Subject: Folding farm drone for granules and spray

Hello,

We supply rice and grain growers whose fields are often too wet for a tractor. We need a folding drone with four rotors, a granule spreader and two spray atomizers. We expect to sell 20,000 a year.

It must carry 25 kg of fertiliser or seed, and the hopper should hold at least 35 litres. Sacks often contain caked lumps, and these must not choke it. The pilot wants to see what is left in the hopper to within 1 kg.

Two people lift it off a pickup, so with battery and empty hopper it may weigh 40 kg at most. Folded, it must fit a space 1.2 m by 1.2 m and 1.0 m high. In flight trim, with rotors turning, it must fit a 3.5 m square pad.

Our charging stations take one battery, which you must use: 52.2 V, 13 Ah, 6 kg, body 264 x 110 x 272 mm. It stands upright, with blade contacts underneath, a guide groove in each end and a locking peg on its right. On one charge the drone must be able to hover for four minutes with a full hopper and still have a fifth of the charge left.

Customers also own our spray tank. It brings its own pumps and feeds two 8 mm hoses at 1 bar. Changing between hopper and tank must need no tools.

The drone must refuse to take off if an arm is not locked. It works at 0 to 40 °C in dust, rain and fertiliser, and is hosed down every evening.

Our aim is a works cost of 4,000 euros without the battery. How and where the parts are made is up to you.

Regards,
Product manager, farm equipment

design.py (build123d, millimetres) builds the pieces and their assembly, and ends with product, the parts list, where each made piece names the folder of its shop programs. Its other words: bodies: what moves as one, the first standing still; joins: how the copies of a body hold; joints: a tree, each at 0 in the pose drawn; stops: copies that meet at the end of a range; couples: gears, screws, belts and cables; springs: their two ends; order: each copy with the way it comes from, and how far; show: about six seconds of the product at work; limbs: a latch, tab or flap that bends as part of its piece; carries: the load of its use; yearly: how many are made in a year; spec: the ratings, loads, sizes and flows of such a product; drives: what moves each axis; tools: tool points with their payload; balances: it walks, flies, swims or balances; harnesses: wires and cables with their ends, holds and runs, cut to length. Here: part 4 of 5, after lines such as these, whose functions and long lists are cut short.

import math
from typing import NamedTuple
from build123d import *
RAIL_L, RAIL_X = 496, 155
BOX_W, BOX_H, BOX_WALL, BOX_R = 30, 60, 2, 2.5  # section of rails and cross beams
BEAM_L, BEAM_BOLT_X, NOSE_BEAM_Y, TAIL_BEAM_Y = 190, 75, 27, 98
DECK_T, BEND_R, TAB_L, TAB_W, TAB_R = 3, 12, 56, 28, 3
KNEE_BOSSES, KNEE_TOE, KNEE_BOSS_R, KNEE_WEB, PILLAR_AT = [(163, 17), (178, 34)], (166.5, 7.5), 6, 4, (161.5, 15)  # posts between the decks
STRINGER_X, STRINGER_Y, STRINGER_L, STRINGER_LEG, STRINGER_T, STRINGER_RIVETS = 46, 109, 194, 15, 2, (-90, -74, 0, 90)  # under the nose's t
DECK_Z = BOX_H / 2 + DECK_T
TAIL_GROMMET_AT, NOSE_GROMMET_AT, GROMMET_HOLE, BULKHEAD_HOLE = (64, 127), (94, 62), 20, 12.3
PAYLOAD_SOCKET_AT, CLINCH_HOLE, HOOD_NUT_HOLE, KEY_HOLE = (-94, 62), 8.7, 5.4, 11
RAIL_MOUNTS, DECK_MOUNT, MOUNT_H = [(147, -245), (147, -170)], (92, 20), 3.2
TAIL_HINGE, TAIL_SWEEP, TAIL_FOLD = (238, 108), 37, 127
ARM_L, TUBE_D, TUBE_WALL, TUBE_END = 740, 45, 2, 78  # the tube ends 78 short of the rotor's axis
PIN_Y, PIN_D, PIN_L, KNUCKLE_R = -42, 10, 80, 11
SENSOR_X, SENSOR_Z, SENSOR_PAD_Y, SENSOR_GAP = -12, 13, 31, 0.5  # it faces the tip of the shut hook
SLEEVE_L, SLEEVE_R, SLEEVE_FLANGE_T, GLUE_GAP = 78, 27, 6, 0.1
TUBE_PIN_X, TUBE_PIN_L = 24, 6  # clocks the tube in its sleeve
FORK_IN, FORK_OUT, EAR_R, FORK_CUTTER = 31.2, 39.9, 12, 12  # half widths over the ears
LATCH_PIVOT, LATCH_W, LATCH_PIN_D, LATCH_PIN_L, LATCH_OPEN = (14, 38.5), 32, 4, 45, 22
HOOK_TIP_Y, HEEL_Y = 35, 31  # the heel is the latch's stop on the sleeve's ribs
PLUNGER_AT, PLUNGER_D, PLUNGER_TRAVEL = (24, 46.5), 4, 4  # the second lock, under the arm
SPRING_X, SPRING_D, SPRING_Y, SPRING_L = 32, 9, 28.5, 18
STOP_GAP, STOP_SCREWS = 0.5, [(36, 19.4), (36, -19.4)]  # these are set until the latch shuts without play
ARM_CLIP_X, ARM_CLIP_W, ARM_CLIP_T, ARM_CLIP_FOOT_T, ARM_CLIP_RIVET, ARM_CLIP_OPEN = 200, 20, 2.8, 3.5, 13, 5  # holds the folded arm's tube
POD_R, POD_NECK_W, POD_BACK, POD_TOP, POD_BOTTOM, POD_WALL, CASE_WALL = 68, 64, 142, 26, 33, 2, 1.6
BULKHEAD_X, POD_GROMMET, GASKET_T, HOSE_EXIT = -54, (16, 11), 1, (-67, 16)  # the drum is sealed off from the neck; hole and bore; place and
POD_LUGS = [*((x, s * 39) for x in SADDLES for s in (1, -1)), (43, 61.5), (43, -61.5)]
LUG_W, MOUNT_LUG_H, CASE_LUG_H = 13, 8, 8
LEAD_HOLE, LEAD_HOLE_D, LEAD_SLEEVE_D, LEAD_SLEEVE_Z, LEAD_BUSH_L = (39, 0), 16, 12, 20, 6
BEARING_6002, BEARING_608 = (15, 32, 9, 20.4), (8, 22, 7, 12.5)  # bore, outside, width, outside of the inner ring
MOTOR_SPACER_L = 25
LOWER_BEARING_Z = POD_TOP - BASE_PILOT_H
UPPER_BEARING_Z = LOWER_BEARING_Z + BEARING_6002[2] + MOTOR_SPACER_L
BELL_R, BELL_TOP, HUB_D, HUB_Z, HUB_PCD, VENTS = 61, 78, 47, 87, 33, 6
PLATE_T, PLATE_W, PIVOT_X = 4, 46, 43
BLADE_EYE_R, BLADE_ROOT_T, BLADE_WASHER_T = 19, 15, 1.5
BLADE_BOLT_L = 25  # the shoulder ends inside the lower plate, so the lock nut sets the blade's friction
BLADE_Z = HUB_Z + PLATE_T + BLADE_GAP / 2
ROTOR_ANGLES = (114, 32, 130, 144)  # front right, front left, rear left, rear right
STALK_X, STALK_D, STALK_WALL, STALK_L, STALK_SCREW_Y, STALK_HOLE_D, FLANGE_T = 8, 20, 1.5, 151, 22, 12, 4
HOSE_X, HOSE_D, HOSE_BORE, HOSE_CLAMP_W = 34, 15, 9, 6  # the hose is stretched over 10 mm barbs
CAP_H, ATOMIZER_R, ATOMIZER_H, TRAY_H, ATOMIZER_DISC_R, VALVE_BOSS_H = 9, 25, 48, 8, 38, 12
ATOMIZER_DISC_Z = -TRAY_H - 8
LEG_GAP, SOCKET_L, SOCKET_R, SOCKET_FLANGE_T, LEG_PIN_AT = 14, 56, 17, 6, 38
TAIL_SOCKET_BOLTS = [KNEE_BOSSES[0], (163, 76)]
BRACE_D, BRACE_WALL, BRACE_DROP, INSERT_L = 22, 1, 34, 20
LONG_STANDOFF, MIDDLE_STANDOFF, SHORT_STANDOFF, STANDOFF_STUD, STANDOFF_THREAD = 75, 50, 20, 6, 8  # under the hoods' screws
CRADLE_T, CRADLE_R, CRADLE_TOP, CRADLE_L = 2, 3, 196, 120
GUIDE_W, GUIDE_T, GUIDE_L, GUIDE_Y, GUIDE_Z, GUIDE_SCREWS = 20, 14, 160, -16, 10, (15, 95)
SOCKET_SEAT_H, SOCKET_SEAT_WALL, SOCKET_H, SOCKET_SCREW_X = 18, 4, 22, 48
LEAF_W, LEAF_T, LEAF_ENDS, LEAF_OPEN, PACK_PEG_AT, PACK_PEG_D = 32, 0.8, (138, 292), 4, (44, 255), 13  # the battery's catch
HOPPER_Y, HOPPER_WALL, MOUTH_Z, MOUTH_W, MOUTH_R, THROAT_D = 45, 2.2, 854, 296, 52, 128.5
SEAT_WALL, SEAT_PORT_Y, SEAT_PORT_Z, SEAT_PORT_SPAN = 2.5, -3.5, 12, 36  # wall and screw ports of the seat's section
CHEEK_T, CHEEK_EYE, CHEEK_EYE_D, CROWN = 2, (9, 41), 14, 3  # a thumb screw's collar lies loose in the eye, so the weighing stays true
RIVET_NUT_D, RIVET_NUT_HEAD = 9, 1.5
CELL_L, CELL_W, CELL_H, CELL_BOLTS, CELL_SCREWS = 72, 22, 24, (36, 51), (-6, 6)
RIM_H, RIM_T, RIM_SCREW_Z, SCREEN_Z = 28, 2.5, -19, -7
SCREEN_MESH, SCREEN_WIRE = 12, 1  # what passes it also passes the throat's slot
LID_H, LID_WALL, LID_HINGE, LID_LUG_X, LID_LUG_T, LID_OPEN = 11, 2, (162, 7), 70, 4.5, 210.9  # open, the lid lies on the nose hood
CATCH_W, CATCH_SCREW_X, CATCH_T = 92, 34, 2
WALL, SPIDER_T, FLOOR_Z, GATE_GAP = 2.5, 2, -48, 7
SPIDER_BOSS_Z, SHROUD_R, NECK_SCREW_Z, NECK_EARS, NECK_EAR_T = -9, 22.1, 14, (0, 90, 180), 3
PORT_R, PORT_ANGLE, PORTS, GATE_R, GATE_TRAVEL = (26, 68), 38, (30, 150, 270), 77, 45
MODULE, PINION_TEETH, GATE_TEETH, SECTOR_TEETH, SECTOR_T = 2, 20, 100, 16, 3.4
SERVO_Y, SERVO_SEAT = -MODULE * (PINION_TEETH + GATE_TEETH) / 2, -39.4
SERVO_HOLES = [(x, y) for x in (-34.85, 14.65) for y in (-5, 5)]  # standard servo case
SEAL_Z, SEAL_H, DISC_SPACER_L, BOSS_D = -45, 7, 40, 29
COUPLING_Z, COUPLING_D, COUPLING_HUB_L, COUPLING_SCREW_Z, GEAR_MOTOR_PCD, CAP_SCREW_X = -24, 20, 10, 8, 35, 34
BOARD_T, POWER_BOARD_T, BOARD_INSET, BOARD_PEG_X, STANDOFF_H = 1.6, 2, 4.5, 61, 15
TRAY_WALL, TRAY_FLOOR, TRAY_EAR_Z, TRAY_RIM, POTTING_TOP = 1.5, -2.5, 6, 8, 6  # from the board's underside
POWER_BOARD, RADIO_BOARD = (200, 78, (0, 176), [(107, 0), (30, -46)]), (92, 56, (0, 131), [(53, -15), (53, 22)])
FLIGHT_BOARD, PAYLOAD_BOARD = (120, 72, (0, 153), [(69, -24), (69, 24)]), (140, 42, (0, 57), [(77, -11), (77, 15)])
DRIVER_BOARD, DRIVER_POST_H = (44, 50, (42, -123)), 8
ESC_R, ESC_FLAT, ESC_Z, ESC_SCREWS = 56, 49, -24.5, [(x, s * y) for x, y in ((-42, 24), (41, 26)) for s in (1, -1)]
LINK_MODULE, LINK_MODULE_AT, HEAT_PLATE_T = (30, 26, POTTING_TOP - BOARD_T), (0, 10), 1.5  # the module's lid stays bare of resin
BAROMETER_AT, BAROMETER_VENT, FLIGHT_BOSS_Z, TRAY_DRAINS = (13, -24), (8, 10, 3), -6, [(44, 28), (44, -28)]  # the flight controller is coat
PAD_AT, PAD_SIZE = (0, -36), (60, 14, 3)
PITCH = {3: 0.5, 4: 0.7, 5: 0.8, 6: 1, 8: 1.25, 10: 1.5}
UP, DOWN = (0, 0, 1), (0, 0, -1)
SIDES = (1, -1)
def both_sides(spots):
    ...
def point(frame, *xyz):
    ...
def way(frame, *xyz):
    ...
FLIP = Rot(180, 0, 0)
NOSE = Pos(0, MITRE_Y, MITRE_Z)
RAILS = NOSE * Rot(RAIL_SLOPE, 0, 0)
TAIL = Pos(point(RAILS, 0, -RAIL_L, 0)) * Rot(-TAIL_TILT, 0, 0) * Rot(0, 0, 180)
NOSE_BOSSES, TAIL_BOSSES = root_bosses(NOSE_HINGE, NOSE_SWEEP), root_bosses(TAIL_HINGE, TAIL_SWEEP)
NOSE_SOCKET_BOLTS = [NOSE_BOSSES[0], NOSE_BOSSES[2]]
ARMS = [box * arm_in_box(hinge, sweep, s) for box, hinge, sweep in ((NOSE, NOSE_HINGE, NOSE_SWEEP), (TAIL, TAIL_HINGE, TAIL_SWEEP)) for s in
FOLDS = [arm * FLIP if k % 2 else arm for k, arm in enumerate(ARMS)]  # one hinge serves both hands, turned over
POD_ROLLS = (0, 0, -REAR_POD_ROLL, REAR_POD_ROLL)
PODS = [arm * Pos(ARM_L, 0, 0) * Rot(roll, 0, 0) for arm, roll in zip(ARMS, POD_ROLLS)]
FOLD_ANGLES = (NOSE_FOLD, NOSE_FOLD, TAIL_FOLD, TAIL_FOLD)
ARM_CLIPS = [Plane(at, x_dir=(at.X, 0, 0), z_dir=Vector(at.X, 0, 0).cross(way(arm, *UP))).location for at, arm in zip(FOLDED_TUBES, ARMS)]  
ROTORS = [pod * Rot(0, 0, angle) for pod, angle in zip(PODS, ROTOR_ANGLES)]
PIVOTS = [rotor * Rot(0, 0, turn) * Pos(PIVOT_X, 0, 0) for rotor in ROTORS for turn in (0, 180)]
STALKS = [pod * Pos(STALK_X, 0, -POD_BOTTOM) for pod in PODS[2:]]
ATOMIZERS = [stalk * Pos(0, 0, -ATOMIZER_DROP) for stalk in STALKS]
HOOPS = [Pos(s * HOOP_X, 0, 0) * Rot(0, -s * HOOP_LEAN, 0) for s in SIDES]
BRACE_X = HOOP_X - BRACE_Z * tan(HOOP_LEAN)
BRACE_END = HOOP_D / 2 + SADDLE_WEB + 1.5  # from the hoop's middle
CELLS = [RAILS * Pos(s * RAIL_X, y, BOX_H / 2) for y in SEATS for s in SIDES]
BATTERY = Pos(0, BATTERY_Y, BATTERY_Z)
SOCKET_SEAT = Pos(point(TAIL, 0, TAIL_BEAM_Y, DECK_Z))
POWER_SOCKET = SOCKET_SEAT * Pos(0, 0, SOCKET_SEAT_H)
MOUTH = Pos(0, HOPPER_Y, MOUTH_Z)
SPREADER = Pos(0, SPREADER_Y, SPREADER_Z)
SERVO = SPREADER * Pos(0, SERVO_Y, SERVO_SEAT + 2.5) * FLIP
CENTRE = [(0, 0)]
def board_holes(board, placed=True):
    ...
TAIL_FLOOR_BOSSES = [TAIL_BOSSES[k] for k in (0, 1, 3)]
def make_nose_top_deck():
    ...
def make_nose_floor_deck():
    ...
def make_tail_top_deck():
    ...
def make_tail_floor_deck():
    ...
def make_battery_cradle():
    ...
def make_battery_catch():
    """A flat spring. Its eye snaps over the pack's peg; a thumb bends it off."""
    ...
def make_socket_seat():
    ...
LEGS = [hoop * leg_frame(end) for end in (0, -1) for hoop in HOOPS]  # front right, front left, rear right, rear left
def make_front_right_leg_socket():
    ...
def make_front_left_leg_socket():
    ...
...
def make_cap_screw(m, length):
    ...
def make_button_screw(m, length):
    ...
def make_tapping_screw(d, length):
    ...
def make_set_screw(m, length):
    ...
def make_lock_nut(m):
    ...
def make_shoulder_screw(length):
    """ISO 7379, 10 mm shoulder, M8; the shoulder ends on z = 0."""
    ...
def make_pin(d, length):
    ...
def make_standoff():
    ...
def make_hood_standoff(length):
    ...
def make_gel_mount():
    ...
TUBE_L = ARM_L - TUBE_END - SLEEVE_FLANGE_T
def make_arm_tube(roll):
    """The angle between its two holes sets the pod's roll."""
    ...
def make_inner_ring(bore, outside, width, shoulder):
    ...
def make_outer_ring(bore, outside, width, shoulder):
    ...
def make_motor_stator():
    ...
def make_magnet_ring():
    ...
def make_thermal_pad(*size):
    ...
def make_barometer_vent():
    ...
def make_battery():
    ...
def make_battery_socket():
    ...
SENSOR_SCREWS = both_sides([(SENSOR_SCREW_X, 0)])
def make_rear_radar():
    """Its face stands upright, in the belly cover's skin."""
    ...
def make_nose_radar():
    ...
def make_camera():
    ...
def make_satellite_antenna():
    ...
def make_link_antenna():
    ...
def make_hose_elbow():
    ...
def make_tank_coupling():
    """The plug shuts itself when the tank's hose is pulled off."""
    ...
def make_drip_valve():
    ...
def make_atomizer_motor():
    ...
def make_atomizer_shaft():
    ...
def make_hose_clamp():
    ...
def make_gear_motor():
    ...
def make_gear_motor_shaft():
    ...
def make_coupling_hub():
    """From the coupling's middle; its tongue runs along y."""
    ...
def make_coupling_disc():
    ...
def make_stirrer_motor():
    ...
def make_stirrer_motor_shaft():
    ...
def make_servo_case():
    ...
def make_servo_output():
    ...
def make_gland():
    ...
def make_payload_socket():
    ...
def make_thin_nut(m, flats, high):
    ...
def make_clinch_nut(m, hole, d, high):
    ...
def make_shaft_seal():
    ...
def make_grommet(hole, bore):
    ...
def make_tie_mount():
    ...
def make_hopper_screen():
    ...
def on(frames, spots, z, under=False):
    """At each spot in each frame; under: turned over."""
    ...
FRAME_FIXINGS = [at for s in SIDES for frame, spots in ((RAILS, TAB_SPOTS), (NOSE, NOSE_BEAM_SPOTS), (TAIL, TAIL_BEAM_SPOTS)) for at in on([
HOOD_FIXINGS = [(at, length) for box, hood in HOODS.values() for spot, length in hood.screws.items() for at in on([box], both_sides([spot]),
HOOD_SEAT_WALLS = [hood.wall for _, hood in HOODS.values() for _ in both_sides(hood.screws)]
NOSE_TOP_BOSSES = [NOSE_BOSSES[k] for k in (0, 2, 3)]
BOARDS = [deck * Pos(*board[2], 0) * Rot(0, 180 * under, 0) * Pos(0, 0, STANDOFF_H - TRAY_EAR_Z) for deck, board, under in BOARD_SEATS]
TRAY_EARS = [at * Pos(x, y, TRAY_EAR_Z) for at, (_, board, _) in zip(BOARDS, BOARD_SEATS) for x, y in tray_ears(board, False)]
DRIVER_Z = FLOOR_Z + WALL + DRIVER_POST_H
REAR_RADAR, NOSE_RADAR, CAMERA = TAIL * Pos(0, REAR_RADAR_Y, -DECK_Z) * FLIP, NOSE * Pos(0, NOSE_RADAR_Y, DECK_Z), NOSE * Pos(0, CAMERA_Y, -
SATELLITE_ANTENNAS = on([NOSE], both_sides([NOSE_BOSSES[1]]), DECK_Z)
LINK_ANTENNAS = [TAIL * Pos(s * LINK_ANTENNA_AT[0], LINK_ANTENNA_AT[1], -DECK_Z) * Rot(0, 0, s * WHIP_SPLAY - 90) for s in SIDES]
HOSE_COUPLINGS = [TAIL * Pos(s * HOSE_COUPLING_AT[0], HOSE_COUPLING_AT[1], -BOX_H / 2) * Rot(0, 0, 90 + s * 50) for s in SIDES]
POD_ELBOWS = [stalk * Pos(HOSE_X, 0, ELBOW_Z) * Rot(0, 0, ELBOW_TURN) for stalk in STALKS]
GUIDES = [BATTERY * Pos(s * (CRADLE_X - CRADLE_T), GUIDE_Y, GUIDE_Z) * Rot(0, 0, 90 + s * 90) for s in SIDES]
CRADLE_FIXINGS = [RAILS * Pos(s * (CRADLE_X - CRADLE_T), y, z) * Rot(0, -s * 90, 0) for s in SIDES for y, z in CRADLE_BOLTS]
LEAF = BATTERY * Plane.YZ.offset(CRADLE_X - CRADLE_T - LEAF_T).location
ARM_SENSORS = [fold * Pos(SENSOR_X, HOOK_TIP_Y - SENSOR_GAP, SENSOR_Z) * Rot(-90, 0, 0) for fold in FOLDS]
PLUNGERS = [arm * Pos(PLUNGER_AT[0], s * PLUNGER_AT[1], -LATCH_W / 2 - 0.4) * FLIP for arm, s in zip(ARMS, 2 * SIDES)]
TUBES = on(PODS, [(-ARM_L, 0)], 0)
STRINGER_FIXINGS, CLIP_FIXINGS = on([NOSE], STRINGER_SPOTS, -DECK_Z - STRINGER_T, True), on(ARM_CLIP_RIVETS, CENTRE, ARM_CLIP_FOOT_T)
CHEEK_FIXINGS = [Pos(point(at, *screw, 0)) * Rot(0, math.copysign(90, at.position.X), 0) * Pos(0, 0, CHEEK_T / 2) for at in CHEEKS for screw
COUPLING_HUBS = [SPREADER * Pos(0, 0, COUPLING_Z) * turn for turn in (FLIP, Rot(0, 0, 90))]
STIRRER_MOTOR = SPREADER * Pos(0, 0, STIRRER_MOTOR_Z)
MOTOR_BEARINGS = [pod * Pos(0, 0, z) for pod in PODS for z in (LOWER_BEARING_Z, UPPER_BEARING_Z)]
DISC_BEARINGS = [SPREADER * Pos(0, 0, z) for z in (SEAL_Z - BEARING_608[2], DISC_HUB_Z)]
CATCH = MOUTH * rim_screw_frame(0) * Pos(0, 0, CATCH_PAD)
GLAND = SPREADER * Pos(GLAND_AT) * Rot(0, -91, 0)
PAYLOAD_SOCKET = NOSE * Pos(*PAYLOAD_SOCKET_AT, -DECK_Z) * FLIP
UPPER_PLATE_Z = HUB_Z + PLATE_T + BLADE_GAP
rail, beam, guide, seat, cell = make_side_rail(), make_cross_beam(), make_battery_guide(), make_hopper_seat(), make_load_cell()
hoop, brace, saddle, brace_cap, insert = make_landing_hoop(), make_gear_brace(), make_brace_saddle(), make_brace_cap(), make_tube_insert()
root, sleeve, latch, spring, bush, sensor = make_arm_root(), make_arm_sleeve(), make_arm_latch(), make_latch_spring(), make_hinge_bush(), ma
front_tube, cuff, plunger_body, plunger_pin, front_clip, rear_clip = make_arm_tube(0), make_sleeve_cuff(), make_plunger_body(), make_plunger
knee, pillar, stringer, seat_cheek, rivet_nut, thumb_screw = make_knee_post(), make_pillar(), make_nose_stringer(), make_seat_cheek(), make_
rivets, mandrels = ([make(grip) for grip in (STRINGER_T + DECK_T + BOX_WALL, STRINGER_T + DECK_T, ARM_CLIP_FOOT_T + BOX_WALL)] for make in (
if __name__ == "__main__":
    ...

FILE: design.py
    gasket, pod_grommet, lead_bush, gel_mount, coupling_hub = make_pod_gasket(), make_grommet(*POD_GROMMET), make_lead_bush(), make_gel_mount(), make_coupling_hub()
    mount, front_case, rear_case, controller, pad = make_motor_mount(), make_front_controller_case(), make_rear_controller_case(), make_speed_controller(), make_thermal_pad(*PAD_SIZE)
    base, bell, shaft, stator, magnets = make_motor_base(), make_motor_bell(), make_motor_shaft(), make_motor_stator(), make_magnet_ring()
    plate, spacer, ccw, cw = make_blade_plate(), make_hub_spacer(), make_ccw_blade(), make_cw_blade()
    flange, stalk, cap, body, tray, disc, hose = make_stalk_flange(), make_stalk(), make_atomizer_cap(), make_atomizer_body(), make_feed_tray(), make_atomizer_disc(), make_stalk_hose()
    hose_elbow, tank_coupling, hose_clamp, valve, spinner, spindle = make_hose_elbow(), make_tank_coupling(), make_hose_clamp(), make_drip_valve(), make_atomizer_motor(), make_atomizer_shaft()
    satellite, whip, grommet, standoff = make_satellite_antenna(), make_link_antenna(), make_grommet(GROMMET_HOLE, GROMMET_HOLE - 5), make_standoff()
    inner_6002, outer_6002, inner_608, outer_608 = make_inner_ring(*BEARING_6002), make_outer_ring(*BEARING_6002), make_inner_ring(*BEARING_608), make_outer_ring(*BEARING_608)
    motor_spacer, large_washer, blade_washer = tube(19, 15.1, MOTOR_SPACER_L), tube(18, 6.4, 1.6), tube(36, 10.2, BLADE_WASHER_T)
    hinge_bolt, blade_bolt, latch_pin, tube_pin, leg_pin = make_shoulder_screw(PIN_L), make_shoulder_screw(BLADE_BOLT_L), make_pin(LATCH_PIN_D, LATCH_PIN_L), make_pin(LATCH_PIN_D, TUBE_PIN_L), make_pin(5, 32)
    m4x10, m5x10, m5x12, m5x16, m5x35, m5x55 = (make_cap_screw(*size) for size in ((4, 10), (5, 10), (5, 12), (5, 16), (5, 35), (5, 55)))
    m6x10, m6x14, m6x20, m6x45 = (make_cap_screw(6, length) for length in (10, 14, 20, 45))
    b3x6, b3x8, b4x8, b4x10, b4x12, b4x16, b6x10 = (make_button_screw(*size) for size in ((3, 6), (3, 8), (4, 8), (4, 10), (4, 12), (4, 16), (6, 10)))
    t29, t39, set_m5, set_m4 = make_tapping_screw(2.9, 9.5), make_tapping_screw(3.9, 13), make_set_screw(5, 6), make_set_screw(4, 5)
    nut3, nut4, nut6, nut8 = (make_lock_nut(m) for m in LOCK_NUTS)
    clinch_nut, hood_nut, bulkhead_nut, sensor_nut, tie_mount = make_clinch_nut(6, CLINCH_HOLE, 11, 4), make_clinch_nut(4, HOOD_NUT_HOLE, 7.9, 2), make_thin_nut(12, 15, 2.8), make_thin_nut(5, 7, 2.5), make_tie_mount()
    hood_standoffs, t29_short = {length: make_hood_standoff(length) for _, length in HOOD_FIXINGS}, make_tapping_screw(2.9, 6.5)

    assembly = Compound(children=[
        *[RAILS * Pos(s * RAIL_X, 0, 0) * rail for s in SIDES],  # Side rail
        *[box * Pos(0, y, 0) * Rot(0, 0, 90) * beam for box, y in ((NOSE, NOSE_BEAM_Y), (TAIL, TAIL_BEAM_Y))],  # Cross beam
        NOSE * make_nose_top_deck(),  # Nose top deck
        NOSE * make_nose_floor_deck(),  # Nose floor deck
        TAIL * make_tail_top_deck(),  # Tail top deck
        TAIL * make_tail_floor_deck(),  # Tail floor deck

        *[at * m6x10 for at in FRAME_FIXINGS[:10] + FRAME_FIXINGS[12:]],  # Frame bolt
        *[at * m6x14 for at in on(FRAME_FIXINGS[10:12], CENTRE, SOCKET_SEAT_WALL)],  # Socket seat bolt
        *[at * clinch_nut for at in on(FRAME_FIXINGS, CENTRE, -DECK_T - BOX_WALL, True)],  # Frame nut
        *[TAIL * Rot(0, turn, 0) * knee for turn in (0, 180)],  # Knee post
        *[at * pillar for at in on([NOSE], both_sides([PILLAR_AT]), -BOX_H / 2)],  # Nose pillar
        *[at * m6x14 for at in on([TAIL], both_sides(KNEE_BOSSES), DECK_Z) + on([NOSE], both_sides([PILLAR_AT]), DECK_Z) + on([NOSE], both_sides([PILLAR_AT]), -DECK_Z, True)],  # Post screw
        *[NOSE * Pos(s * STRINGER_X, STRINGER_Y, -DECK_Z) * Rot(90, 90 - s * 90, 0) * stringer for s in SIDES],  # Nose stringer
        *[at * rivets[0] for at in STRINGER_FIXINGS[:4]],  # Beam rivet
        *[at * mandrels[0] for at in STRINGER_FIXINGS[:4]],  # Beam rivet mandrel
        *[at * rivets[1] for at in STRINGER_FIXINGS[4:]],  # Stringer rivet
        *[at * mandrels[1] for at in STRINGER_FIXINGS[4:]],  # Stringer rivet mandrel
        *[at * front_clip for at in ARM_CLIPS[:2]],  # Front arm clip
        *[at * rear_clip for at in ARM_CLIPS[2:]],  # Rear arm clip
        *[at * rivets[2] for at in CLIP_FIXINGS],  # Clip rivet
        *[at * mandrels[2] for at in CLIP_FIXINGS],  # Clip rivet mandrel
        *[at * root for at in FOLDS],  # Arm root
        *[at * m6x14 for at in on([NOSE], both_sides(NOSE_TOP_BOSSES), DECK_Z) + on([TAIL], both_sides(TAIL_BOSSES), DECK_Z)],  # Upper root screw
        *[at * m6x14 for at in on([NOSE], both_sides(NOSE_BOSSES[3:]), -DECK_Z, True) + on([TAIL], both_sides(TAIL_FLOOR_BOSSES), -DECK_Z, True)],  # Lower root screw
        *[fold * Pos(0, PIN_Y, s * BOX_H / 2) * Rot(90 - s * 90, 0, 0) * bush for fold in FOLDS for s in SIDES],  # Hinge bush
        *[at * sensor for at in ARM_SENSORS],  # Arm sensor
        *[at * Pos(0, 0, SENSOR_PAD_Y + SENSOR_GAP - HOOK_TIP_Y) * Rot(0, 0, 30) * sensor_nut for at in ARM_SENSORS],  # Sensor nut
        *[at * hoop for at in HOOPS],  # Landing hoop
        LEGS[0] * make_front_right_leg_socket(),  # Front right leg socket
        LEGS[1] * make_front_left_leg_socket(),  # Front left leg socket
        LEGS[2] * make_rear_right_leg_socket(),  # Rear right leg socket
        LEGS[3] * make_rear_left_leg_socket(),  # Rear left leg socket
        *[leg * Pos(-16, 0, LEG_PIN_AT) * Rot(0, 90, 0) * leg_pin for leg in LEGS],  # Leg pin
        *[at * m6x20 for at in on([NOSE], both_sides(NOSE_SOCKET_BOLTS), -DECK_Z - SOCKET_FLANGE_T, True)],  # Front leg screw
        *[at * m6x20 for at in on([TAIL], both_sides(TAIL_SOCKET_BOLTS), -DECK_Z - SOCKET_FLANGE_T, True)],  # Rear leg screw
        *[at * clinch_nut for at in on([TAIL], both_sides(TAIL_SOCKET_BOLTS[1:]), -BOX_H / 2)],  # Leg nut
        *[at * Pos(0, 0, BRACE_X - BRACE_L / 2) * brace for at in BRACE_SADDLES[::2]],  # Gear brace
        *[at * saddle for at in BRACE_SADDLES],  # Brace saddle
        *[at * brace_cap for at in BRACE_SADDLES],  # Brace cap
        *[at * Pos(0, 0, BRACE_END + 1) * insert for at in BRACE_SADDLES],  # Tube insert
        *[at * m6x45 for at in on(BRACE_SADDLES, CENTRE, -BRACE_END, True)],  # Brace screw
        BATTERY * make_battery_cradle(),  # Battery cradle
        *[at * guide for at in GUIDES],  # Battery guide
        *[at * Pos(-CRADLE_T, 0, z) * Rot(0, -90, 0) * t39 for at in GUIDES for z in GUIDE_SCREWS],  # Guide screw
        LEAF * make_battery_catch(),  # Battery catch
        *[at * b6x10 for at in on(CRADLE_FIXINGS[:2], CENTRE, LEAF_T) + CRADLE_FIXINGS[2:]],  # Cradle bolt
        *[at * clinch_nut for at in on(CRADLE_FIXINGS, CENTRE, -CRADLE_T - BOX_WALL, True)],  # Cradle nut
        SOCKET_SEAT * make_socket_seat(),  # Socket seat
        POWER_SOCKET * make_battery_socket(),  # Battery socket
        *[at * b4x8 for at in on([POWER_SOCKET], both_sides([(SOCKET_SCREW_X, 0)]), 4)],  # Socket screw
        BATTERY * make_battery(),  # Battery
        *[at * cell for at in CELLS],  # Load cell
        *[at * m6x14 for at in on(CELLS, [(0, y) for y in CELL_BOLTS], -BOX_WALL, True)],  # Load cell bolt
        *[at * seat for at in SEAT_FRAMES],  # Hopper seat
        *[at * m5x12 for at in on(CELLS, [(0, y) for y in CELL_SCREWS], CELL_H + SEAT_WALL)],  # Seat screw
        *[at * seat_cheek for at in on(CHEEKS, CENTRE, -CHEEK_T / 2)],  # Seat cheek
        *[at * t39 for at in CHEEK_FIXINGS],  # Cheek screw
        *[at * tie_mount for at in on([RAILS], both_sides(RAIL_MOUNTS), BOX_H / 2) + [at * Rot(0, 0, 90) for at in on([NOSE], both_sides([DECK_MOUNT]), DECK_Z)]],  # Tie mount
        BOARDS[0] * make_distribution_board(),  # Distribution board
        BOARDS[1] * make_radio_board(),  # Radio board
        BOARDS[2] * make_flight_controller(),  # Flight controller
        BOARDS[3] * make_payload_board(),  # Payload board
        BOARDS[0] * make_distribution_tray(),  # Distribution tray
        BOARDS[1] * make_radio_tray(),  # Radio tray
        BOARDS[2] * make_flight_tray(),  # Flight tray
        BOARDS[3] * make_payload_tray(),  # Payload tray
        BOARDS[0] * make_potting(POWER_BOARD),  # Distribution potting
        BOARDS[1] * make_potting(RADIO_BOARD),  # Radio potting
        *[at * t29_short for at in on(BOARDS[2:3], board_holes(FLIGHT_BOARD, False), BOARD_T)],  # Flight controller screw
        BOARDS[2] * Pos(*BAROMETER_AT, BOARD_T) * make_barometer_vent(),  # Barometer vent
        BOARDS[3] * make_potting(PAYLOAD_BOARD),  # Payload potting
        *[at * standoff for at in on(TRAY_EARS[:8] + TRAY_EARS[12:], CENTRE, -STANDOFF_H)],  # Standoff
        *[at * gel_mount for at in on(TRAY_EARS[8:12], CENTRE, -STANDOFF_H)],  # Gel mount
        *[at * b3x6 for at in on(TRAY_EARS[:6] + TRAY_EARS[8:], CENTRE, TRAY_RIM - TRAY_EAR_Z)],  # Board screw
        BOARDS[1] * Pos(*LINK_MODULE_AT, POTTING_TOP) * make_thermal_pad(*LINK_MODULE[:2], TRAY_RIM - POTTING_TOP),  # Radio pad
        BOARDS[1] * Pos(0, 0, TRAY_RIM) * make_heat_plate(),  # Heat plate
        *[at * b3x8 for at in on(BOARDS[1:2], HEAT_PLATE_SCREWS, TRAY_RIM + HEAT_PLATE_T)],  # Heat plate screw
        *[at * grommet for at in on([TAIL], both_sides([TAIL_GROMMET_AT]), -DECK_Z) + on([NOSE], both_sides([NOSE_GROMMET_AT]), BOX_H / 2)],  # Grommet
        REAR_RADAR * make_rear_radar(),  # Rear radar
        NOSE_RADAR * make_nose_radar(),  # Nose radar
        CAMERA * make_camera(),  # Camera
        *[at * m4x10 for at in on([REAR_RADAR, NOSE_RADAR, CAMERA], SENSOR_SCREWS, -DECK_T, True)],  # Sensor screw
        *[at * satellite for at in SATELLITE_ANTENNAS],  # Satellite antenna
        *[at * whip for at in LINK_ANTENNAS],  # Link antenna
        *[at * nut6 for at in on(LINK_ANTENNAS, CENTRE, DECK_T)],  # Antenna nut
        *[at * tank_coupling for at in HOSE_COUPLINGS],  # Tank coupling
        *[at * hose_elbow for at in POD_ELBOWS],  # Hose elbow
        TAIL * make_tail_hood(),  # Tail hood
        TAIL * make_tail_belly_cover(),  # Tail belly cover
        NOSE * make_nose_hood(),  # Nose hood
        NOSE * make_nose_belly_cover(),  # Nose belly cover
        *[at * hood_standoffs[length] for at, length in HOOD_FIXINGS if length == LONG_STANDOFF],  # Long standoff
        *[at * hood_standoffs[length] for at, length in HOOD_FIXINGS if length == MIDDLE_STANDOFF],  # Middle standoff
        *[at * hood_standoffs[length] for at, length in HOOD_FIXINGS if length == SHORT_STANDOFF],  # Short standoff
        *[at * Pos(0, 0, length + wall) * b4x8 for (at, length), wall in zip(HOOD_FIXINGS, HOOD_SEAT_WALLS)],  # Hood screw
        *[at * Pos(0, 0, -DECK_T) * FLIP * hood_nut for at, _ in HOOD_FIXINGS],  # Hood nut
        *[at * sleeve for at in FOLDS],  # Arm sleeve
        *[at * Pos(0, s * PIN_Y, FORK_OUT - PIN_L) * hinge_bolt for at, s in zip(ARMS, 2 * SIDES)],  # Hinge bolt
        *[at * Pos(0, s * PIN_Y, FORK_OUT - PIN_L) * FLIP * nut8 for at, s in zip(ARMS, 2 * SIDES)],  # Hinge nut
        *[at * latch for at in FOLDS],  # Arm latch
        *[at * latch_pin for at in on(FOLDS, [LATCH_PIVOT], -LATCH_PIN_L / 2)],  # Latch pin
        *[at * Pos(SPRING_X, SPRING_Y, 0) * Rot(-90, 0, 0) * spring for at in FOLDS],  # Latch spring
        *[at * plunger_body for at in PLUNGERS],  # Plunger body
        *[at * plunger_pin for at in PLUNGERS],  # Plunger pin
        *[at * front_tube for at in TUBES[:2]],  # Arm tube
        TUBES[2] * make_arm_tube(POD_ROLLS[2]),  # Rear left arm tube
        TUBES[3] * make_arm_tube(POD_ROLLS[3]),  # Rear right arm tube
        *[at * Pos(TUBE_PIN_X, TUBE_WALL - TUBE_D / 2, 0) * Rot(90, 0, 0) * tube_pin for at in FOLDS],  # Tube pin
        *[at * along_arm(SLEEVE_L + 2 * GLUE_GAP).location * cuff for at in FOLDS],  # Sleeve cuff
        *[fold * Pos(-6, *at) * Rot(0, -90, 0) * set_m5 for fold in FOLDS for at in STOP_SCREWS],  # Stop screw
        *[at * mount for at in PODS],  # Motor mount
        *[at * front_case for at in PODS[:2]],  # Front controller case
        *[at * rear_case for at in PODS[2:]],  # Rear controller case
        *[at * gasket for at in on(PODS, CENTRE, -GASKET_T / 2)],  # Pod gasket
        *[at * along_arm(BULKHEAD_X - DECK_T / 2).location * pod_grommet for at in PODS],  # Pod grommet
        *[at * lead_bush for at in on(PODS, [LEAD_HOLE], POD_TOP - LEAD_BUSH_L / 2)],  # Lead bush
        *[at * m5x16 for at in on(PODS, POD_LUGS, -CASE_LUG_H, True)],  # Pod screw
        *[at * controller for at in on(PODS, CENTRE, ESC_Z)],  # Speed controller
        *[at * pad for at in on(PODS, [PAD_AT], ESC_Z - PAD_SIZE[2])],  # Thermal pad
        *[at * b3x6 for at in on(PODS, ESC_SCREWS, ESC_Z + BOARD_T)],  # Controller screw
        *[at * base for at in PODS],  # Motor base
        *[at * m5x10 for at in on(PODS, BASE_SCREWS, POD_TOP - POD_WALL, True)],  # Motor screw
        *[at * stator for at in PODS],  # Motor stator
        *[at * outer_6002 for at in MOTOR_BEARINGS],  # Motor bearing outer ring
        *[at * inner_6002 for at in MOTOR_BEARINGS],  # Motor bearing inner ring
        *[at * motor_spacer for at in on(PODS, CENTRE, UPPER_BEARING_Z - MOTOR_SPACER_L)],  # Motor spacer
        *[at * shaft for at in ROTORS],  # Motor shaft
        *[at * large_washer for at in on(PODS, CENTRE, LOWER_BEARING_Z, True) + on([SPREADER], CENTRE, DISC_Z, True)],  # Shaft washer
        *[at * m6x14 for at in on(PODS, CENTRE, LOWER_BEARING_Z - 1.6, True)],  # Shaft screw
        *[at * bell for at in ROTORS],  # Motor bell
        *[at * magnets for at in ROTORS],  # Magnet ring
        *[at * Pos(0, 0, z) * plate for at in ROTORS for z in (HUB_Z, UPPER_PLATE_Z)],  # Blade plate
        *[at * spacer for at in on(ROTORS, CENTRE, HUB_Z + PLATE_T)],  # Hub spacer
        *[at * m5x35 for at in on(ROTORS, HUB_SCREWS, UPPER_PLATE_Z + PLATE_T)],  # Hub screw
        *[at * ccw for at in on(PIVOTS[0:2] + PIVOTS[4:6], CENTRE, BLADE_Z)],  # CCW blade
        *[at * cw for at in on(PIVOTS[2:4] + PIVOTS[6:8], CENTRE, BLADE_Z)],  # CW blade
        *[at * Pos(0, 0, z) * blade_washer for at in PIVOTS for z in (HUB_Z + PLATE_T, UPPER_PLATE_Z - BLADE_WASHER_T)],  # Blade washer
        *[at * blade_bolt for at in on(PIVOTS, CENTRE, UPPER_PLATE_Z + PLATE_T - BLADE_BOLT_L)],  # Blade bolt
        *[at * nut8 for at in on(PIVOTS, CENTRE, HUB_Z, True)],  # Blade nut
        *[at * flange for at in STALKS],  # Stalk flange
        *[at * b4x10 for at in on(PODS[2:], STALK_SCREWS, -POD_BOTTOM - FLANGE_T, True)],  # Stalk screw
        *[at * stalk for at in on(STALKS, CENTRE, -FLANGE_T - STALK_L)],  # Stalk
        *[at * cap for at in on(ATOMIZERS, CENTRE, ATOMIZER_H)],  # Atomizer cap
        *[at * body for at in ATOMIZERS],  # Atomizer body
        *[at * tray for at in ATOMIZERS],  # Feed tray
        *[at * disc for at in ATOMIZERS],  # Atomizer disc
        *[at * nut3 for at in on(ATOMIZERS, CENTRE, ATOMIZER_DISC_Z, True)],  # Atomizer nut
        *[at * spinner for at in on(ATOMIZERS, CENTRE, WALL)],  # Atomizer motor
        *[at * spindle for at in on(ATOMIZERS, CENTRE, WALL)],  # Atomizer shaft
        *[at * b3x6 for at in on(ATOMIZERS, ATOMIZER_SCREWS, 0, True)],  # Atomizer screw
        *[at * valve for at in on(ATOMIZERS, [(HOSE_X, 0)], VALVE_BOSS_H)],  # Drip valve
        *[at * hose for at in on(STALKS, [(HOSE_X, 0)], HOSE_TOP - HOSE_L)],  # Stalk hose
        *[at * Pos(HOSE_X, 0, HOSE_TOP - drop) * hose_clamp for at in STALKS for drop in (3 + HOSE_CLAMP_W, HOSE_L - 3)],  # Hose clamp
        Location() * make_hopper(),  # Hopper
        MOUTH * make_hopper_rim(),  # Hopper rim
        *[MOUTH * at * b4x12 for at in on(RIM_SCREWS, CENTRE, RIM_PLAY + RIM_T)],  # Rim screw
        *[MOUTH * at * b4x16 for at in on(CATCH_SCREWS, CENTRE, CATCH_PAD + CATCH_T)],  # Catch screw
        *[MOUTH * at * nut4 for at in on(RIM_SCREWS, CENTRE, -HOPPER_WALL - 0.02, True) + on(CATCH_SCREWS, CENTRE, -HOPPER_WALL - 0.4, True)],  # Rim nut
        CATCH * make_lid_catch(),  # Lid catch
        MOUTH * Pos(0, 0, SCREEN_Z) * make_hopper_screen(),  # Hopper screen
        MOUTH * make_hopper_lid(),  # Hopper lid
        *[MOUTH * Pos(s * (LID_LUG_X + 7), *LID_HINGE) * Rot(0, -s * 90, 0) * make_pin(4, 10) for s in SIDES],  # Lid pin
        *[at * rivet_nut for at in FLANK_NUTS + NECK_NUTS],  # Hopper nut
        *[at * thumb_screw for at in on(FLANK_NUTS, CENTRE, RIVET_NUT_HEAD) + on(NECK_NUTS, CENTRE, RIVET_NUT_HEAD + NECK_EAR_T)],  # Thumb screw
        SPREADER * make_spreader_housing(),  # Spreader housing
        SPREADER * make_spreader_spider(),  # Spreader spider
        SPREADER * make_motor_cone(),  # Motor cone
        *[at * b3x8 for at in on([SPREADER], CAP_SCREWS, 2)],  # Cone screw
        SPREADER * make_spreader_guard(),  # Spreader guard
        *[at * m5x55 for at in on([SPREADER], NECK_BOLTS, GUARD_TOP - WALL, True)],  # Spreader bolt
        SPREADER * make_gear_motor(),  # Gear motor
        SPREADER * Rot(0, 0, 90) * make_gear_motor_shaft(),  # Gear motor shaft
        *[at * m4x10 for at in on([SPREADER], GEAR_MOTOR_SCREWS, -SPIDER_T, True)],  # Gear motor screw
        SPREADER * make_spreader_shaft(),  # Spreader shaft
        *[at * coupling_hub for at in COUPLING_HUBS],  # Coupling hub
        SPREADER * Pos(0, 0, COUPLING_Z) * make_coupling_disc(),  # Coupling disc
        *[at * Pos(flat + 5, 0, COUPLING_SCREW_Z) * Rot(0, 90, 0) * set_m4 for at, flat in zip(COUPLING_HUBS, (DISC_FLAT, 3))],  # Coupling screw
        STIRRER_MOTOR * make_stirrer_motor(),  # Stirrer motor
        STIRRER_MOTOR * make_stirrer_motor_shaft(),  # Stirrer motor shaft
        *[at * b3x6 for at in on([STIRRER_MOTOR], STIRRER_MOTOR_SCREWS, 2)],  # Stirrer motor screw
        SPREADER * make_stirrer_hub(),  # Stirrer hub
        SPREADER * Pos(STIRRER_FLAT + 5, 0, STIRRER_SCREW_Z) * Rot(0, 90, 0) * set_m4,  # Stirrer screw
        SPREADER * make_stirrer(),  # Stirrer
        SPREADER * Pos(0, 0, SEAL_Z) * make_shaft_seal(),  # Shaft seal
        *[at * outer_608 for at in DISC_BEARINGS],  # Disc bearing outer ring
        *[at * inner_608 for at in DISC_BEARINGS],  # Disc bearing inner ring
        DISC_BEARINGS[1] * Pos(0, 0, BEARING_608[2]) * tube(12, 8.2, DISC_SPACER_L),  # Disc spacer
        SPREADER * make_spreading_disc(),  # Spreading disc
        SPREADER * Pos(0, 0, DISC_Z - 1.6) * FLIP * nut6,  # Disc nut
        SPREADER * make_spreader_gate(),  # Spreader gate
        SPREADER * Pos(0, SERVO_Y, 0) * make_gate_pinion(),  # Gate pinion
        SPREADER * Pos(0, SERVO_Y, GATE_BOTTOM) * FLIP * b3x8,  # Pinion screw
        SERVO * make_servo_case(),  # Servo case
        SERVO * make_servo_output(),  # Servo output
        *[at * t29 for at in on([SERVO], SERVO_HOLES, 0, True) + on([SPREADER], DRIVER_SCREWS, DRIVER_Z + BOARD_T)],  # Control box screw
        SPREADER * Pos(*DRIVER_BOARD[2], DRIVER_Z) * make_spreader_board(),  # Spreader board
        GLAND * make_gland(),  # Cable gland
        PAYLOAD_SOCKET * make_payload_socket(),  # Payload socket
        *[at * bulkhead_nut for at in on(HOSE_COUPLINGS, CENTRE, -DECK_T, True) + on([GLAND], CENTRE, -WALL, True) + on([PAYLOAD_SOCKET], CENTRE, -DECK_T, True)],  # Bulkhead nut
    ])


# ---- The product ----

def unit(sold_as, material, finish, grams, *threads):
    return {"bought": sold_as, "material": material, "finish": finish, "grams": grams, **({"threads": list(threads)} if threads else {})}


def thread(male, d, at, z0, z1, fine=None):
    return {"male": male, "d": d, "pitch": fine or PITCH[d], "from": [*at, z0], "to": [*at, z1]}


def standard(size, *names):
    return {name: {"bought": size, "material": "stainless steel 304", "finish": "stainless steel"} for name in names}


ALLOY, PROFILE, SHEET, CASTING, NYLON, STAINLESS, TOUGH_STAINLESS = "aluminium 6061-T6", "aluminium 6063-T6", "aluminium 5052-H32", "aluminium A380", "PA6-GF30", "stainless steel 303", "stainless steel 304"
SPRING_STRIP = "stainless spring steel 301"
ANODISED, PAINTED, BLACK, GREY, WHITE = "#1c1d20 anodised", "#202226 paint", "#1e1f22 plastic", "#aeb5bf plastic", "#f1f1ec plastic"
OUTRUNNER = "frameless outrunner motor kit 100 x 33, 48 rpm/V, 52 V, 4 kW, 20 N m peak"
ATOMIZER_MOTOR = "sealed brushless motor 28 mm with driver, 52 V, 70 W, 12000 rpm"
GEAR_MOTOR = "brushless planetary gear motor 42 mm with driver, 52 V, 200 W, 1300 rpm, 1.2 N m"
GATE_SERVO = "sealed digital servo 40 x 20, 7.4 V, 270 deg, 1.6 N m"
STIRRER_DRIVE = "sealed planetary gear motor 28 mm, 7.4 V, 7 W, 20 rpm, 1.5 N m"
PLUNGER = "index plunger M6, pin 4, travel 4, with rest position, stainless"
RIVETS = [("Beam rivet", "blind rivet 4 x 12, dome, aluminium, grip 6.5 to 8.5", 0.42, 0.5), ("Stringer rivet", "ISO 15977 rivet 4 x 10, aluminium, set in 5 mm", 0.38, 0.43),
          ("Clip rivet", "blind rivet 4 x 10, dome, aluminium, grip 5 to 6.5", 0.38, 0.43)]
SENSOR_THREADS = [thread(False, 4, at, 0, 10) for at in SENSOR_SCREWS]

MADE = [
    (ALLOY, ANODISED, ["Side rail", "Cross beam", "Arm root", "Arm latch", "Landing hoop", "Gear brace", "Blade plate", "Hub spacer", "Stalk", "Knee post", "Seat cheek"]),
    (PROFILE, ANODISED, ["Hopper seat", "Socket seat", "Nose stringer"]),
    (ALLOY, ANODISED, ["Nose top deck", "Nose floor deck", "Tail top deck", "Tail floor deck"]),
    (SHEET, ANODISED, ["Battery cradle", "Heat plate"]),
    (CASTING, PAINTED, ["Front right leg socket", "Front left leg socket", "Rear right leg socket", "Rear left leg socket", "Arm sleeve", "Motor mount", "Front controller case", "Rear controller case", "Motor base", "Motor bell",
                        "Spreader spider", "Radio tray"]),
    (NYLON, BLACK, ["Brace saddle", "Brace cap", "Stalk flange", "Atomizer cap", "Atomizer body", "Feed tray", "Spreader housing", "Motor cone", "Spreader guard", "Spreading disc",
                    "Sleeve cuff", "Front arm clip", "Rear arm clip", "Distribution tray", "Flight tray", "Payload tray"]),
    (NYLON, "#d9dbd8 plastic", ["CCW blade", "CW blade", "Atomizer disc"]),
    ("ASA", GREY, ["Tail hood", "Tail belly cover", "Nose hood", "Nose belly cover"]),
    ("ASA", "#3a3129 plastic", ["Hopper rim"]),
    ("ASA", WHITE, ["Hopper lid"]),
    ("HDPE", WHITE, ["Hopper"]),
    ("acetal (POM)", BLACK, ["Battery guide", "Spreader gate"]),
    ("PA6", BLACK, ["Gate pinion", "Lid catch"]),
    ("silicone", "white rubber", ["Stalk hose"]),
    ("silicone", "black rubber", ["Pod gasket", "Lead bush"]),
    (STAINLESS, "stainless steel", ["Motor shaft", "Spreader shaft"]),
    (TOUGH_STAINLESS, "stainless steel", ["Stirrer hub", "Stirrer", "Latch spring"]),
    ("FR4", "green", ["Distribution board", "Radio board", "Flight controller", "Payload board", "Spreader board", "Speed controller"]),
]
PIECES = {
    **{name: {"folder": name.lower().replace(" ", "_"), "material": material, "finish": finish} for material, finish, names in MADE for name in names},
    "Battery catch": {"folder": "battery_catch", "material": SPRING_STRIP, "finish": "stainless steel", "flexible": True},
    **{name: unit(f"roll-wrapped carbon fibre tube 45 x 41 x {TUBE_L}, cut, and drilled at {90 - roll} degrees", "carbon fibre", "#17181a plastic", 275) for name, roll in zip(("Arm tube", "Rear left arm tube", "Rear right arm tube"), POD_ROLLS[1:])},
    **{f"{use} potting": unit(f"soft polyurethane potting resin, poured, {grams} g", "polyurethane rubber", "dark grey rubber", grams) for use, grams in (("Distribution", 96), ("Radio", 33), ("Payload", 38))},
    "Stirrer motor": unit(STIRRER_DRIVE, "steel", "zinc steel", 150, *(thread(False, 3, at, 0, -6) for at in STIRRER_MOTOR_SCREWS)),
    "Stirrer motor shaft": unit(STIRRER_DRIVE, "stainless steel", "stainless steel", 6),
    "Coupling hub": unit("Oldham coupling hub 20, bore 8", "aluminium", "aluminium", 6, {"male": False, "d": 4, "pitch": PITCH[4], "from": [COUPLING_D / 2, 0, COUPLING_SCREW_Z], "to": [4, 0, COUPLING_SCREW_Z]}),
    "Coupling disc": unit("Oldham coupling disc 20, 1.7 N m", "acetal (POM)", "black plastic", 2),
    "Plunger body": unit(PLUNGER, STAINLESS, "stainless steel", 3, thread(True, 6, (0, 0), 12, 0)),
    "Plunger pin": unit(PLUNGER, STAINLESS, "black plastic", 3),
    "Nose pillar": unit("hexagon standoff M6 x 60, female-female, 10 across flats, aluminium", "aluminium", ANODISED, 12, *(thread(False, 6, (0, 0), *ends) for ends in PILLAR_THREADS)),
    **{name: {**unit(sold_as, "aluminium AlMg3.5", "aluminium", grams), "set": True} for name, sold_as, grams, _ in RIVETS},
    **{f"{name} mandrel": unit(sold_as, "mild steel", "zinc steel", grams) for name, sold_as, _, grams in RIVETS},
    "Hopper nut": unit("slotted blind rivet nut M6 for plastics, grip 0.5 to 7", "stainless steel 304", "stainless steel", 7, thread(False, 6, (0, 0), RIVET_NUT_HEAD, -14)),
    "Thumb screw": unit("knurled thumb screw DIN 464 M6 x 16, with collar, aluminium, with locking patch", "aluminium", ANODISED, 10, thread(True, 6, (0, 0), 0, -16)),
    "Gel mount": unit("silicone vibration mount 10 x 15 M3, stud and tapped hole", "silicone", "grey rubber", 2.2, thread(True, 3, (0, 0), 0, -6), thread(False, 3, (0, 0), STANDOFF_H, STANDOFF_H - 4.5)),
    "Motor stator": unit(OUTRUNNER, "electrical steel and copper", "copper", 830),
    "Magnet ring": unit(OUTRUNNER, "steel and NdFeB", "#202226 paint", 390),
    "Atomizer motor": unit(ATOMIZER_MOTOR, "aluminium", "aluminium", 72, *(thread(False, 3, at, 0, 5) for at in ATOMIZER_SCREWS)),
    "Atomizer shaft": unit(ATOMIZER_MOTOR, "stainless steel", "stainless steel", 3, thread(True, 3, (0, 0), ATOMIZER_DISC_Z - WALL, ATOMIZER_DISC_Z - WALL - 5)),
    "Gear motor": unit(GEAR_MOTOR, "steel", "zinc steel", 480, *(thread(False, 4, at, 0, 9) for at in GEAR_MOTOR_SCREWS)),
    "Gear motor shaft": unit(GEAR_MOTOR, "stainless steel", "stainless steel", 13),
    "Servo case": unit(GATE_SERVO, "pa6, glass-filled", "black plastic", 63.8),
    "Servo output": unit(GATE_SERVO, "brass", "brass", 1.2, thread(False, 3, (0, 0), 15.4, 8.4)),
    "Battery": unit("lithium flight battery 14S, 52.2 V, 13 Ah, with protection, SMBus gauge, thermistor, fuse, precharge and power button", "PC-ABS", "#4b4f55 plastic", 6000),
    "Battery socket": unit("battery blade socket 60 V, 250 A, floating power and SMBus contacts, potted leads", "PBT-GF30 V0", "black plastic", 100),
    "Load cell": unit("single-point load cell 30 kg, IP67", "aluminium", ANODISED, 75, *(thread(False, 6, (0, y), 0, 14) for y in CELL_BOLTS), *(thread(False, 5, (0, y), CELL_H, CELL_H - 12) for y in CELL_SCREWS)),
    "Arm sensor": unit("inductive proximity sensor M5 x 0.5, 12 V, range 1 mm on all metals", "stainless steel", "stainless steel", 3, thread(True, 5, (0, 0), 0, -16, 0.5)),
    "Sensor nut": unit("thin nut M5 x 0.5, 7 across flats", "brass", "nickel", 0.5, thread(False, 5, (0, 0), 0, 2.5, 0.5)),
    "Rear radar": unit("rear and downward radar 24 GHz, 12 V, 4 W, CAN", "PC", "#25272c plastic", 260, *SENSOR_THREADS),
    "Nose radar": unit("phased-array radar 24 GHz, 12 V, 10 W, CAN", "PC", "#25272c plastic", 240, *SENSOR_THREADS),
    "Camera": unit("pilot camera with two LED lamps, 12 V, 10 W, HD video on coax", "aluminium", "black plastic", 170, *SENSOR_THREADS),
    "Satellite antenna": unit("RTK satellite antenna on a mast, M6 stud", "ASA", GREY, 55, thread(True, 6, (0, 0), 0, -15)),
    "Link antenna": unit("whip antenna 2.4 and 5.8 GHz, M6 stud", "TPU", "#e6e6e0 plastic", 35, thread(True, 6, (0, 0), 0, 12)),
    "Hose elbow": unit("elbow, push-in 8 to barb 10", "PP", "black plastic", 7),
    "Tank coupling": unit("valved quick-coupling plug on a bulkhead elbow M12 x 1.5, push-in 8", "PP", "black plastic", 14, thread(True, 12, (0, 0), 0, -10, 1.5)),
    "Drip valve": unit("diaphragm anti-drip valve, M10 to barb 10", "PP", "black plastic", 16, thread(True, 10, (0, 0), 0, -9)),
    "Thermal pad": unit("self-adhesive thermal gap pad 60 x 14, 4 thick when free", "silicone", "grey rubber", 7),
    "Radio pad": unit("self-adhesive thermal pad 30 x 26, 2.5 thick when free", "silicone", "grey rubber", 4),
    "Barometer vent": unit("self-adhesive sensor vent 8 x 10: foam ring with a waterproof, breathing ePTFE membrane", "foam", "black rubber", 0.05),
    "Hopper screen": unit(f"welded wire screen, {SCREEN_MESH} mm mesh", "stainless steel 304", "stainless steel", 150),
    "Grommet": {**unit("rubber grommet 15 x 20 x 3", "rubber EPDM", "black rubber", 2), "flexible": True},
    "Pod grommet": {**unit("rubber grommet 11 x 16 x 3", "rubber EPDM", "black rubber", 1.5), "flexible": True},
    "Tie mount": unit("self-adhesive cable tie mount 13 x 13", "pa6", "black plastic", 0.3),
    "Cable gland": unit("cable gland M12 x 1.5, for 3 to 6.5", "PA6", "black plastic", 4, thread(True, 12, (0, 0), 0, -8, 1.5)),
    "Payload socket": unit("M12 panel socket, 4 pins, 63 V, 5 A, with leads", "brass", "nickel", 16, thread(True, 12, (0, 0), 0, -8, 1.5)),
    "Bulkhead nut": unit("thin nut M12 x 1.5, 15 across flats", "brass", "nickel", 2.3, thread(False, 12, (0, 0), 0, 2.8, 1.5)),
    **{name: {"bought": "CLINCH M6"} for name in ("Leg nut", "Frame nut", "Cradle nut")},
    "Hood nut": {"bought": "CLINCH M4"},
    "Hose clamp": unit("one-ear hose clamp for 13.2 to 15.7", "stainless steel 304", "stainless steel", 2),
    "Shaft seal": unit("lip seal DIN 3760 A 12 x 22 x 7, NBR", "rubber NBR", "black rubber", 4),
    "Hinge bush": unit("flanged plain bush 10 x 12 x 10, flange 18, plastic", "filled pa6 with solid lubricant", "dark grey plastic", 0.7),
    "Hinge bolt": unit("shoulder screw 10 x 80, M8, ISO 7379, stainless", "stainless steel 420", "stainless steel", 63, thread(True, 8, (0, 0), 0, -13)),
    "Blade bolt": unit("shoulder screw 10 x 25, M8, ISO 7379, stainless", "stainless steel 420", "blackened steel", 29, thread(True, 8, (0, 0), 0, -13)),
    "Blade washer": unit("ptfe washer 10.2 x 36 x 1.5", "PTFE", "white plastic", 3),
    "Shaft washer": unit("large washer ISO 7093 M6, 6.4 x 18 x 1.6", "stainless steel 304", "stainless steel", 2.8),
    "Motor spacer": unit("spacer sleeve 15.1 x 19 x 25", "aluminium", "aluminium", 7),
    "Disc spacer": unit("spacer sleeve 8.2 x 12 x 40", "aluminium", "aluminium", 6.5),
    "Tube insert": unit("bonded tube insert M6 for tube 22 x 1", "aluminium", "aluminium", 15, thread(False, 6, (0, 0), 0, INSERT_L)),
    "Standoff": unit("male-female hexagon standoff M3 x 15 + 6, 5.5 across flats", "stainless steel 303", "stainless steel", 3, thread(True, 3, (0, 0), 0, -6), thread(False, 3, (0, 0), STANDOFF_H, STANDOFF_H - 6)),
    **{f"{size} standoff": unit(f"male-female hexagon standoff M4 x {length} + {STANDOFF_STUD}, 7 across flats, aluminium", "aluminium", ANODISED, grams, thread(True, 4, (0, 0), 0, -STANDOFF_STUD), thread(False, 4, (0, 0), length, length - STANDOFF_THREAD))
       for size, length, grams in (("Long", LONG_STANDOFF, 8.6), ("Middle", MIDDLE_STANDOFF, 5.7), ("Short", SHORT_STANDOFF, 2.3))},
    "Leg pin": unit("spring pin ISO 8752 5 x 32", SPRING_STRIP, "stainless steel", 3),
    "Lid pin": unit("half-length grooved pin ISO 8745 4 x 10", STAINLESS, "stainless steel", 1),
    **{f"{use} bearing {ring} ring": {"bought": f"BEARING {size}"} for use, size in (("Motor", 6002), ("Disc", 608)) for ring in ("inner", "outer")},
    **standard("ISO4762 M4x10", "Sensor screw", "Gear motor screw"),
    **standard("ISO4762 M5x10", "Motor screw"),
    **standard("ISO4762 M5x12", "Seat screw"),
    **standard("ISO4762 M5x16", "Pod screw"),
    **standard("ISO4762 M5x35", "Hub screw"),
    **standard("ISO4762 M5x55", "Spreader bolt"),
    **standard("ISO4762 M6x10", "Frame bolt"),
    **standard("ISO4762 M6x14", "Upper root screw", "Lower root screw", "Shaft screw", "Load cell bolt", "Socket seat bolt", "Post screw"),
    **standard("ISO4762 M6x20", "Front leg screw", "Rear leg screw"),
    **standard("ISO4762 M6x45", "Brace screw"),
    **standard("ISO7380 M3x6", "Board screw", "Controller screw", "Atomizer screw", "Stirrer motor screw"),
    **standard("ISO7380 M3x8", "Pinion screw", "Cone screw", "Heat plate screw"),
    **standard("ISO7380 M4x8", "Hood screw", "Socket screw"),
    **standard("ISO7380 M4x10", "Stalk screw"),
    **standard("ISO7380 M4x12", "Rim screw"),
    **standard("ISO7380 M4x16", "Catch screw"),
    **standard("ISO7380 M6x10", "Cradle bolt"),
    **standard("TAPPING 2.9x6.5", "Flight controller screw"),
    **standard("TAPPING 2.9x9.5", "Control box screw"),
    **standard("TAPPING 3.9x13", "Guide screw", "Cheek screw"),
    **standard("ISO4026 M5x6", "Stop screw"),
    **standard("ISO4026 M4x5", "Coupling screw", "Stirrer screw"),
    **standard("ISO2338 4x45", "Latch pin"),
    **standard("ISO2338 4x6", "Tube pin"),
    **standard("ISO10511 M3", "Atomizer nut"),
    **standard("ISO10511 M4", "Rim nut"),
    **standard("ISO7040 M6", "Antenna nut", "Disc nut"),
    **standard("ISO7040 M8", "Hinge nut", "Blade nut"),
}


def copies(name, count, first=1):
    return [f"{name}-{k}" for k in range(first, first + count)]


def share(k, *names, each=1):
    """The copies that belong to the k-th arm, blade or atomizer."""
    return [copy for name in names for copy in copies(name, each, k * each + 1)]


def hinge(name, parent, frame, at=(0, 0, 0), axis=UP, **more):
    return {"name": name, "type": "hinge", "on": parent, "moves": name, "at": point(frame, *at), "axis": way(frame, *axis), **more}


CORNERS = ("front right", "front left", "rear left", "rear right")
ATOMIZER_NAMES = ("left atomizer", "right atomizer")
CASES = copies("Front controller case", 2) + copies("Rear controller case", 2)
TUBE_COPIES = [*copies("Arm tube", 2), "Rear left arm tube-1", "Rear right arm tube-1"]
CLIPS = copies("Front arm clip", 2) + copies("Rear arm clip", 2)
BLADES = [f"{hand} blade-{first + j}" for first in (1, 3) for hand in ("CCW", "CW") for j in (0, 1)]
LEG_SOCKETS = [f"{where} leg socket-1" for where in ("Front right", "Front left", "Rear right", "Rear left")]
POWER, RADIO, FLIGHT, PAYLOAD, DRIVER = (f"{name}-1" for name in ("Distribution board", "Radio board", "Flight controller", "Payload board", "Spreader board"))
MODULES = dict(zip(("Distribution", "Radio", "Flight", "Payload"), (POWER, RADIO, FLIGHT, PAYLOAD)))
BLADE_SWING, BLADE_SPLAY = 98, 9  # stowed blades point along the arm, a little away from the hopper
BODIES, JOINTS, JOINS, STOPS, SPRINGS, LIMBS, DRIVES = {"frame": ["Side rail-1"]}, [], [], [], [], [], []


def stowed(k):
    corner = CORNERS[k]
    return {f"{corner} blade 1": 90, f"{corner} blade 2": -90, f"{corner} rotor": 90 - SIDES[k % 2] * BLADE_SPLAY - ROTOR_ANGLES[k], f"{corner} lock": PLUNGER_TRAVEL}


def unlatched(k):
    return {**stowed(k), f"{CORNERS[k]} latch": LATCH_OPEN, f"{CORNERS[k]} clip": ARM_CLIP_OPEN}


for k, corner in enumerate(CORNERS):
    n, fold, arm, latch, lock, rotor, arm_tube = k + 1, FOLDS[k], f"{corner} arm", f"{corner} latch", f"{corner} lock", f"{corner} rotor", TUBE_COPIES[k]
    BODIES[arm] = [*share(k, "Arm sleeve", "Hinge bolt", "Hinge nut", "Latch pin", "Latch spring", "Plunger body", "Tube pin", "Sleeve cuff", "Motor mount", "Speed controller", "Thermal pad", "Pod gasket", "Pod grommet", "Lead bush"),
                   arm_tube, CASES[k], *share(k, "Motor base", "Motor stator"), *share(k, "Pod screw", each=6), *share(k, "Controller screw", "Motor screw", each=4), *share(k, "Motor bearing outer ring", each=2)]
    BODIES[latch], BODIES[lock] = share(k, "Arm latch"), share(k, "Plunger pin")
    BODIES[rotor] = [*share(k, "Motor bell", "Magnet ring", "Motor shaft", "Motor spacer", "Shaft washer", "Shaft screw", "Hub spacer"),
                     *share(k, "Motor bearing inner ring", "Blade plate", "Blade bolt", "Blade nut", each=2), *share(k, "Hub screw", "Blade washer", each=4)]
    JOINTS += [hinge(arm, "frame", fold, (0, PIN_Y, 0), DOWN, range=[0, FOLD_ANGLES[k]], after={**unlatched(k), **unlatched(3 - k), **({f"{CORNERS[3 - k]} arm": TAIL_FOLD} if k < 2 else {})}, holds_by=share(k, "Arm latch", "Arm root")),
               hinge(latch, arm, fold, (*LATCH_PIVOT, 0), DOWN, range=[0, LATCH_OPEN], after={lock: PLUNGER_TRAVEL}),
               {"name": lock, "type": "slide", "on": arm, "moves": lock, "at": PLUNGERS[k].position, "axis": way(PLUNGERS[k], *UP), "range": [0, PLUNGER_TRAVEL], "holds_by": share(k, "Plunger body", "Plunger pin")},
               hinge(rotor, arm, PODS[k])]
    STOPS += [{"joint": arm, "at": 0, "between": [f"Arm sleeve-{n}", f"Stop screw-{2 * n}"]}, {"joint": arm, "at": FOLD_ANGLES[k], "between": [arm_tube, CLIPS[k]]},
              *({"joint": latch, "at": angle, "between": share(k, "Arm latch", "Arm sleeve")} for angle in (0, LATCH_OPEN))]
    LIMBS += [{"name": f"{corner} clip", "of": CLIPS[k], "box": [[-25, 10, -ARM_CLIP_W], [30, 40, ARM_CLIP_W]], "at": point(ARM_CLIPS[k], -22, 10, 0), "axis": way(ARM_CLIPS[k], *UP), "range": [0, ARM_CLIP_OPEN]}]
    SPRINGS += [{"copy": f"Latch spring-{n}", "from": [arm, point(fold, SPRING_X, SPRING_Y, 0)], "to": [latch, point(fold, SPRING_X, SPRING_Y + SPRING_L, 0)]}]
    DRIVES += [{"joint": rotor, "by": share(k, "Motor stator", "Magnet ring"), "rated": 12, "peak": 20, "speed": 12000}]
    JOINS += [*([arm_tube, part, "glue"] for part in share(k, "Arm sleeve", "Sleeve cuff")), [arm_tube, f"Motor mount-{n}", "clamp"], [arm_tube, CASES[k], "clamp"], *([pin, f"Arm sleeve-{n}", "press"] for pin in share(k, "Latch pin", "Tube pin")),
              [f"Pod gasket-{n}", CASES[k], "glue"], [*share(k, "Lead bush", "Motor stator"), "press"],
              [*share(k, "Motor stator", "Motor base"), "press"], [*share(k, "Motor shaft", "Motor bell"), "press"], [*share(k, "Magnet ring", "Motor bell"), "glue"], [f"Thermal pad-{n}", CASES[k], "glue"],
              *([bush, f"Arm root-{n}", "press"] for bush in share(k, "Hinge bush", each=2)), *([ring, f"Motor base-{n}", how] for ring, how in zip(share(k, "Motor bearing outer ring", each=2), ("press", "glue"))),
              *([ring, f"Motor shaft-{n}", "press"] for ring in share(k, "Motor bearing inner ring", each=2)),
              [LEG_SOCKETS[k], f"Landing hoop-{k % 2 + 1}", "glue"], [f"Leg pin-{n}", LEG_SOCKETS[k], "press"],
              [f"Tube insert-{n}", f"Gear brace-{k // 2 + 1}", "glue"], ["Hopper-1", f"Hopper seat-{n}", "rests"]]
    for j in (2 * k, 2 * k + 1):
        name = f"{corner} blade {j % 2 + 1}"
        BODIES[name] = [BLADES[j]]
        JOINTS += [hinge(name, rotor, PIVOTS[j], (0, 0, BLADE_Z), range=[-BLADE_SWING, BLADE_SWING], holds_by=[f"Blade washer-{2 * j + 1}", BLADES[j]])]

for k, name in enumerate(ATOMIZER_NAMES):
    arm = f"{CORNERS[k + 2]} arm"
    BODIES[arm] += [*share(k, "Stalk flange", "Stalk", "Atomizer cap", "Atomizer body", "Feed tray", "Atomizer motor", "Drip valve", "Stalk hose", "Hose elbow"), *share(k, "Stalk screw", "Atomizer screw", "Hose clamp", each=2)]
    BODIES[name] = share(k, "Atomizer shaft", "Atomizer disc", "Atomizer nut")
    JOINTS += [hinge(name, arm, ATOMIZERS[k])]
    DRIVES += [{"joint": name, "by": share(k, "Atomizer motor", "Atomizer shaft"), "rated": 0.05, "peak": 0.1, "speed": 72000}]
    JOINS += [[*share(k, "Stalk", "Stalk flange"), "glue"], [*share(k, "Stalk", "Atomizer cap"), "glue"], [*share(k, "Atomizer cap", "Atomizer body"), "weld"], [*share(k, "Feed tray", "Atomizer body"), "weld"],
              [*share(k, "Atomizer disc", "Atomizer shaft"), "press"], [*share(k, "Stalk hose", "Drip valve"), "press"], [*share(k, "Stalk hose", "Hose elbow"), "press"],
              *([clamp, f"Stalk hose-{k + 1}", "crimp"] for clamp in share(k, "Hose clamp", each=2))]

BODIES["disc"] = [*share(0, "Spreader shaft", "Gear motor shaft", "Coupling disc", "Disc spacer", "Spreading disc", "Disc nut"), "Shaft washer-5", *share(0, "Coupling hub", "Coupling screw", "Disc bearing inner ring", each=2)]
BODIES["stirrer"] = share(0, "Stirrer hub", "Stirrer motor shaft", "Stirrer", "Stirrer screw")
BODIES["gate servo"] = share(0, "Gate pinion", "Servo output", "Pinion screw")
BODIES["gate"], BODIES["lid"], BODIES["battery"] = ["Spreader gate-1"], ["Hopper lid-1"], ["Battery-1"]
SERVO_TRAVEL = GATE_TRAVEL * GATE_TEETH / PINION_TEETH
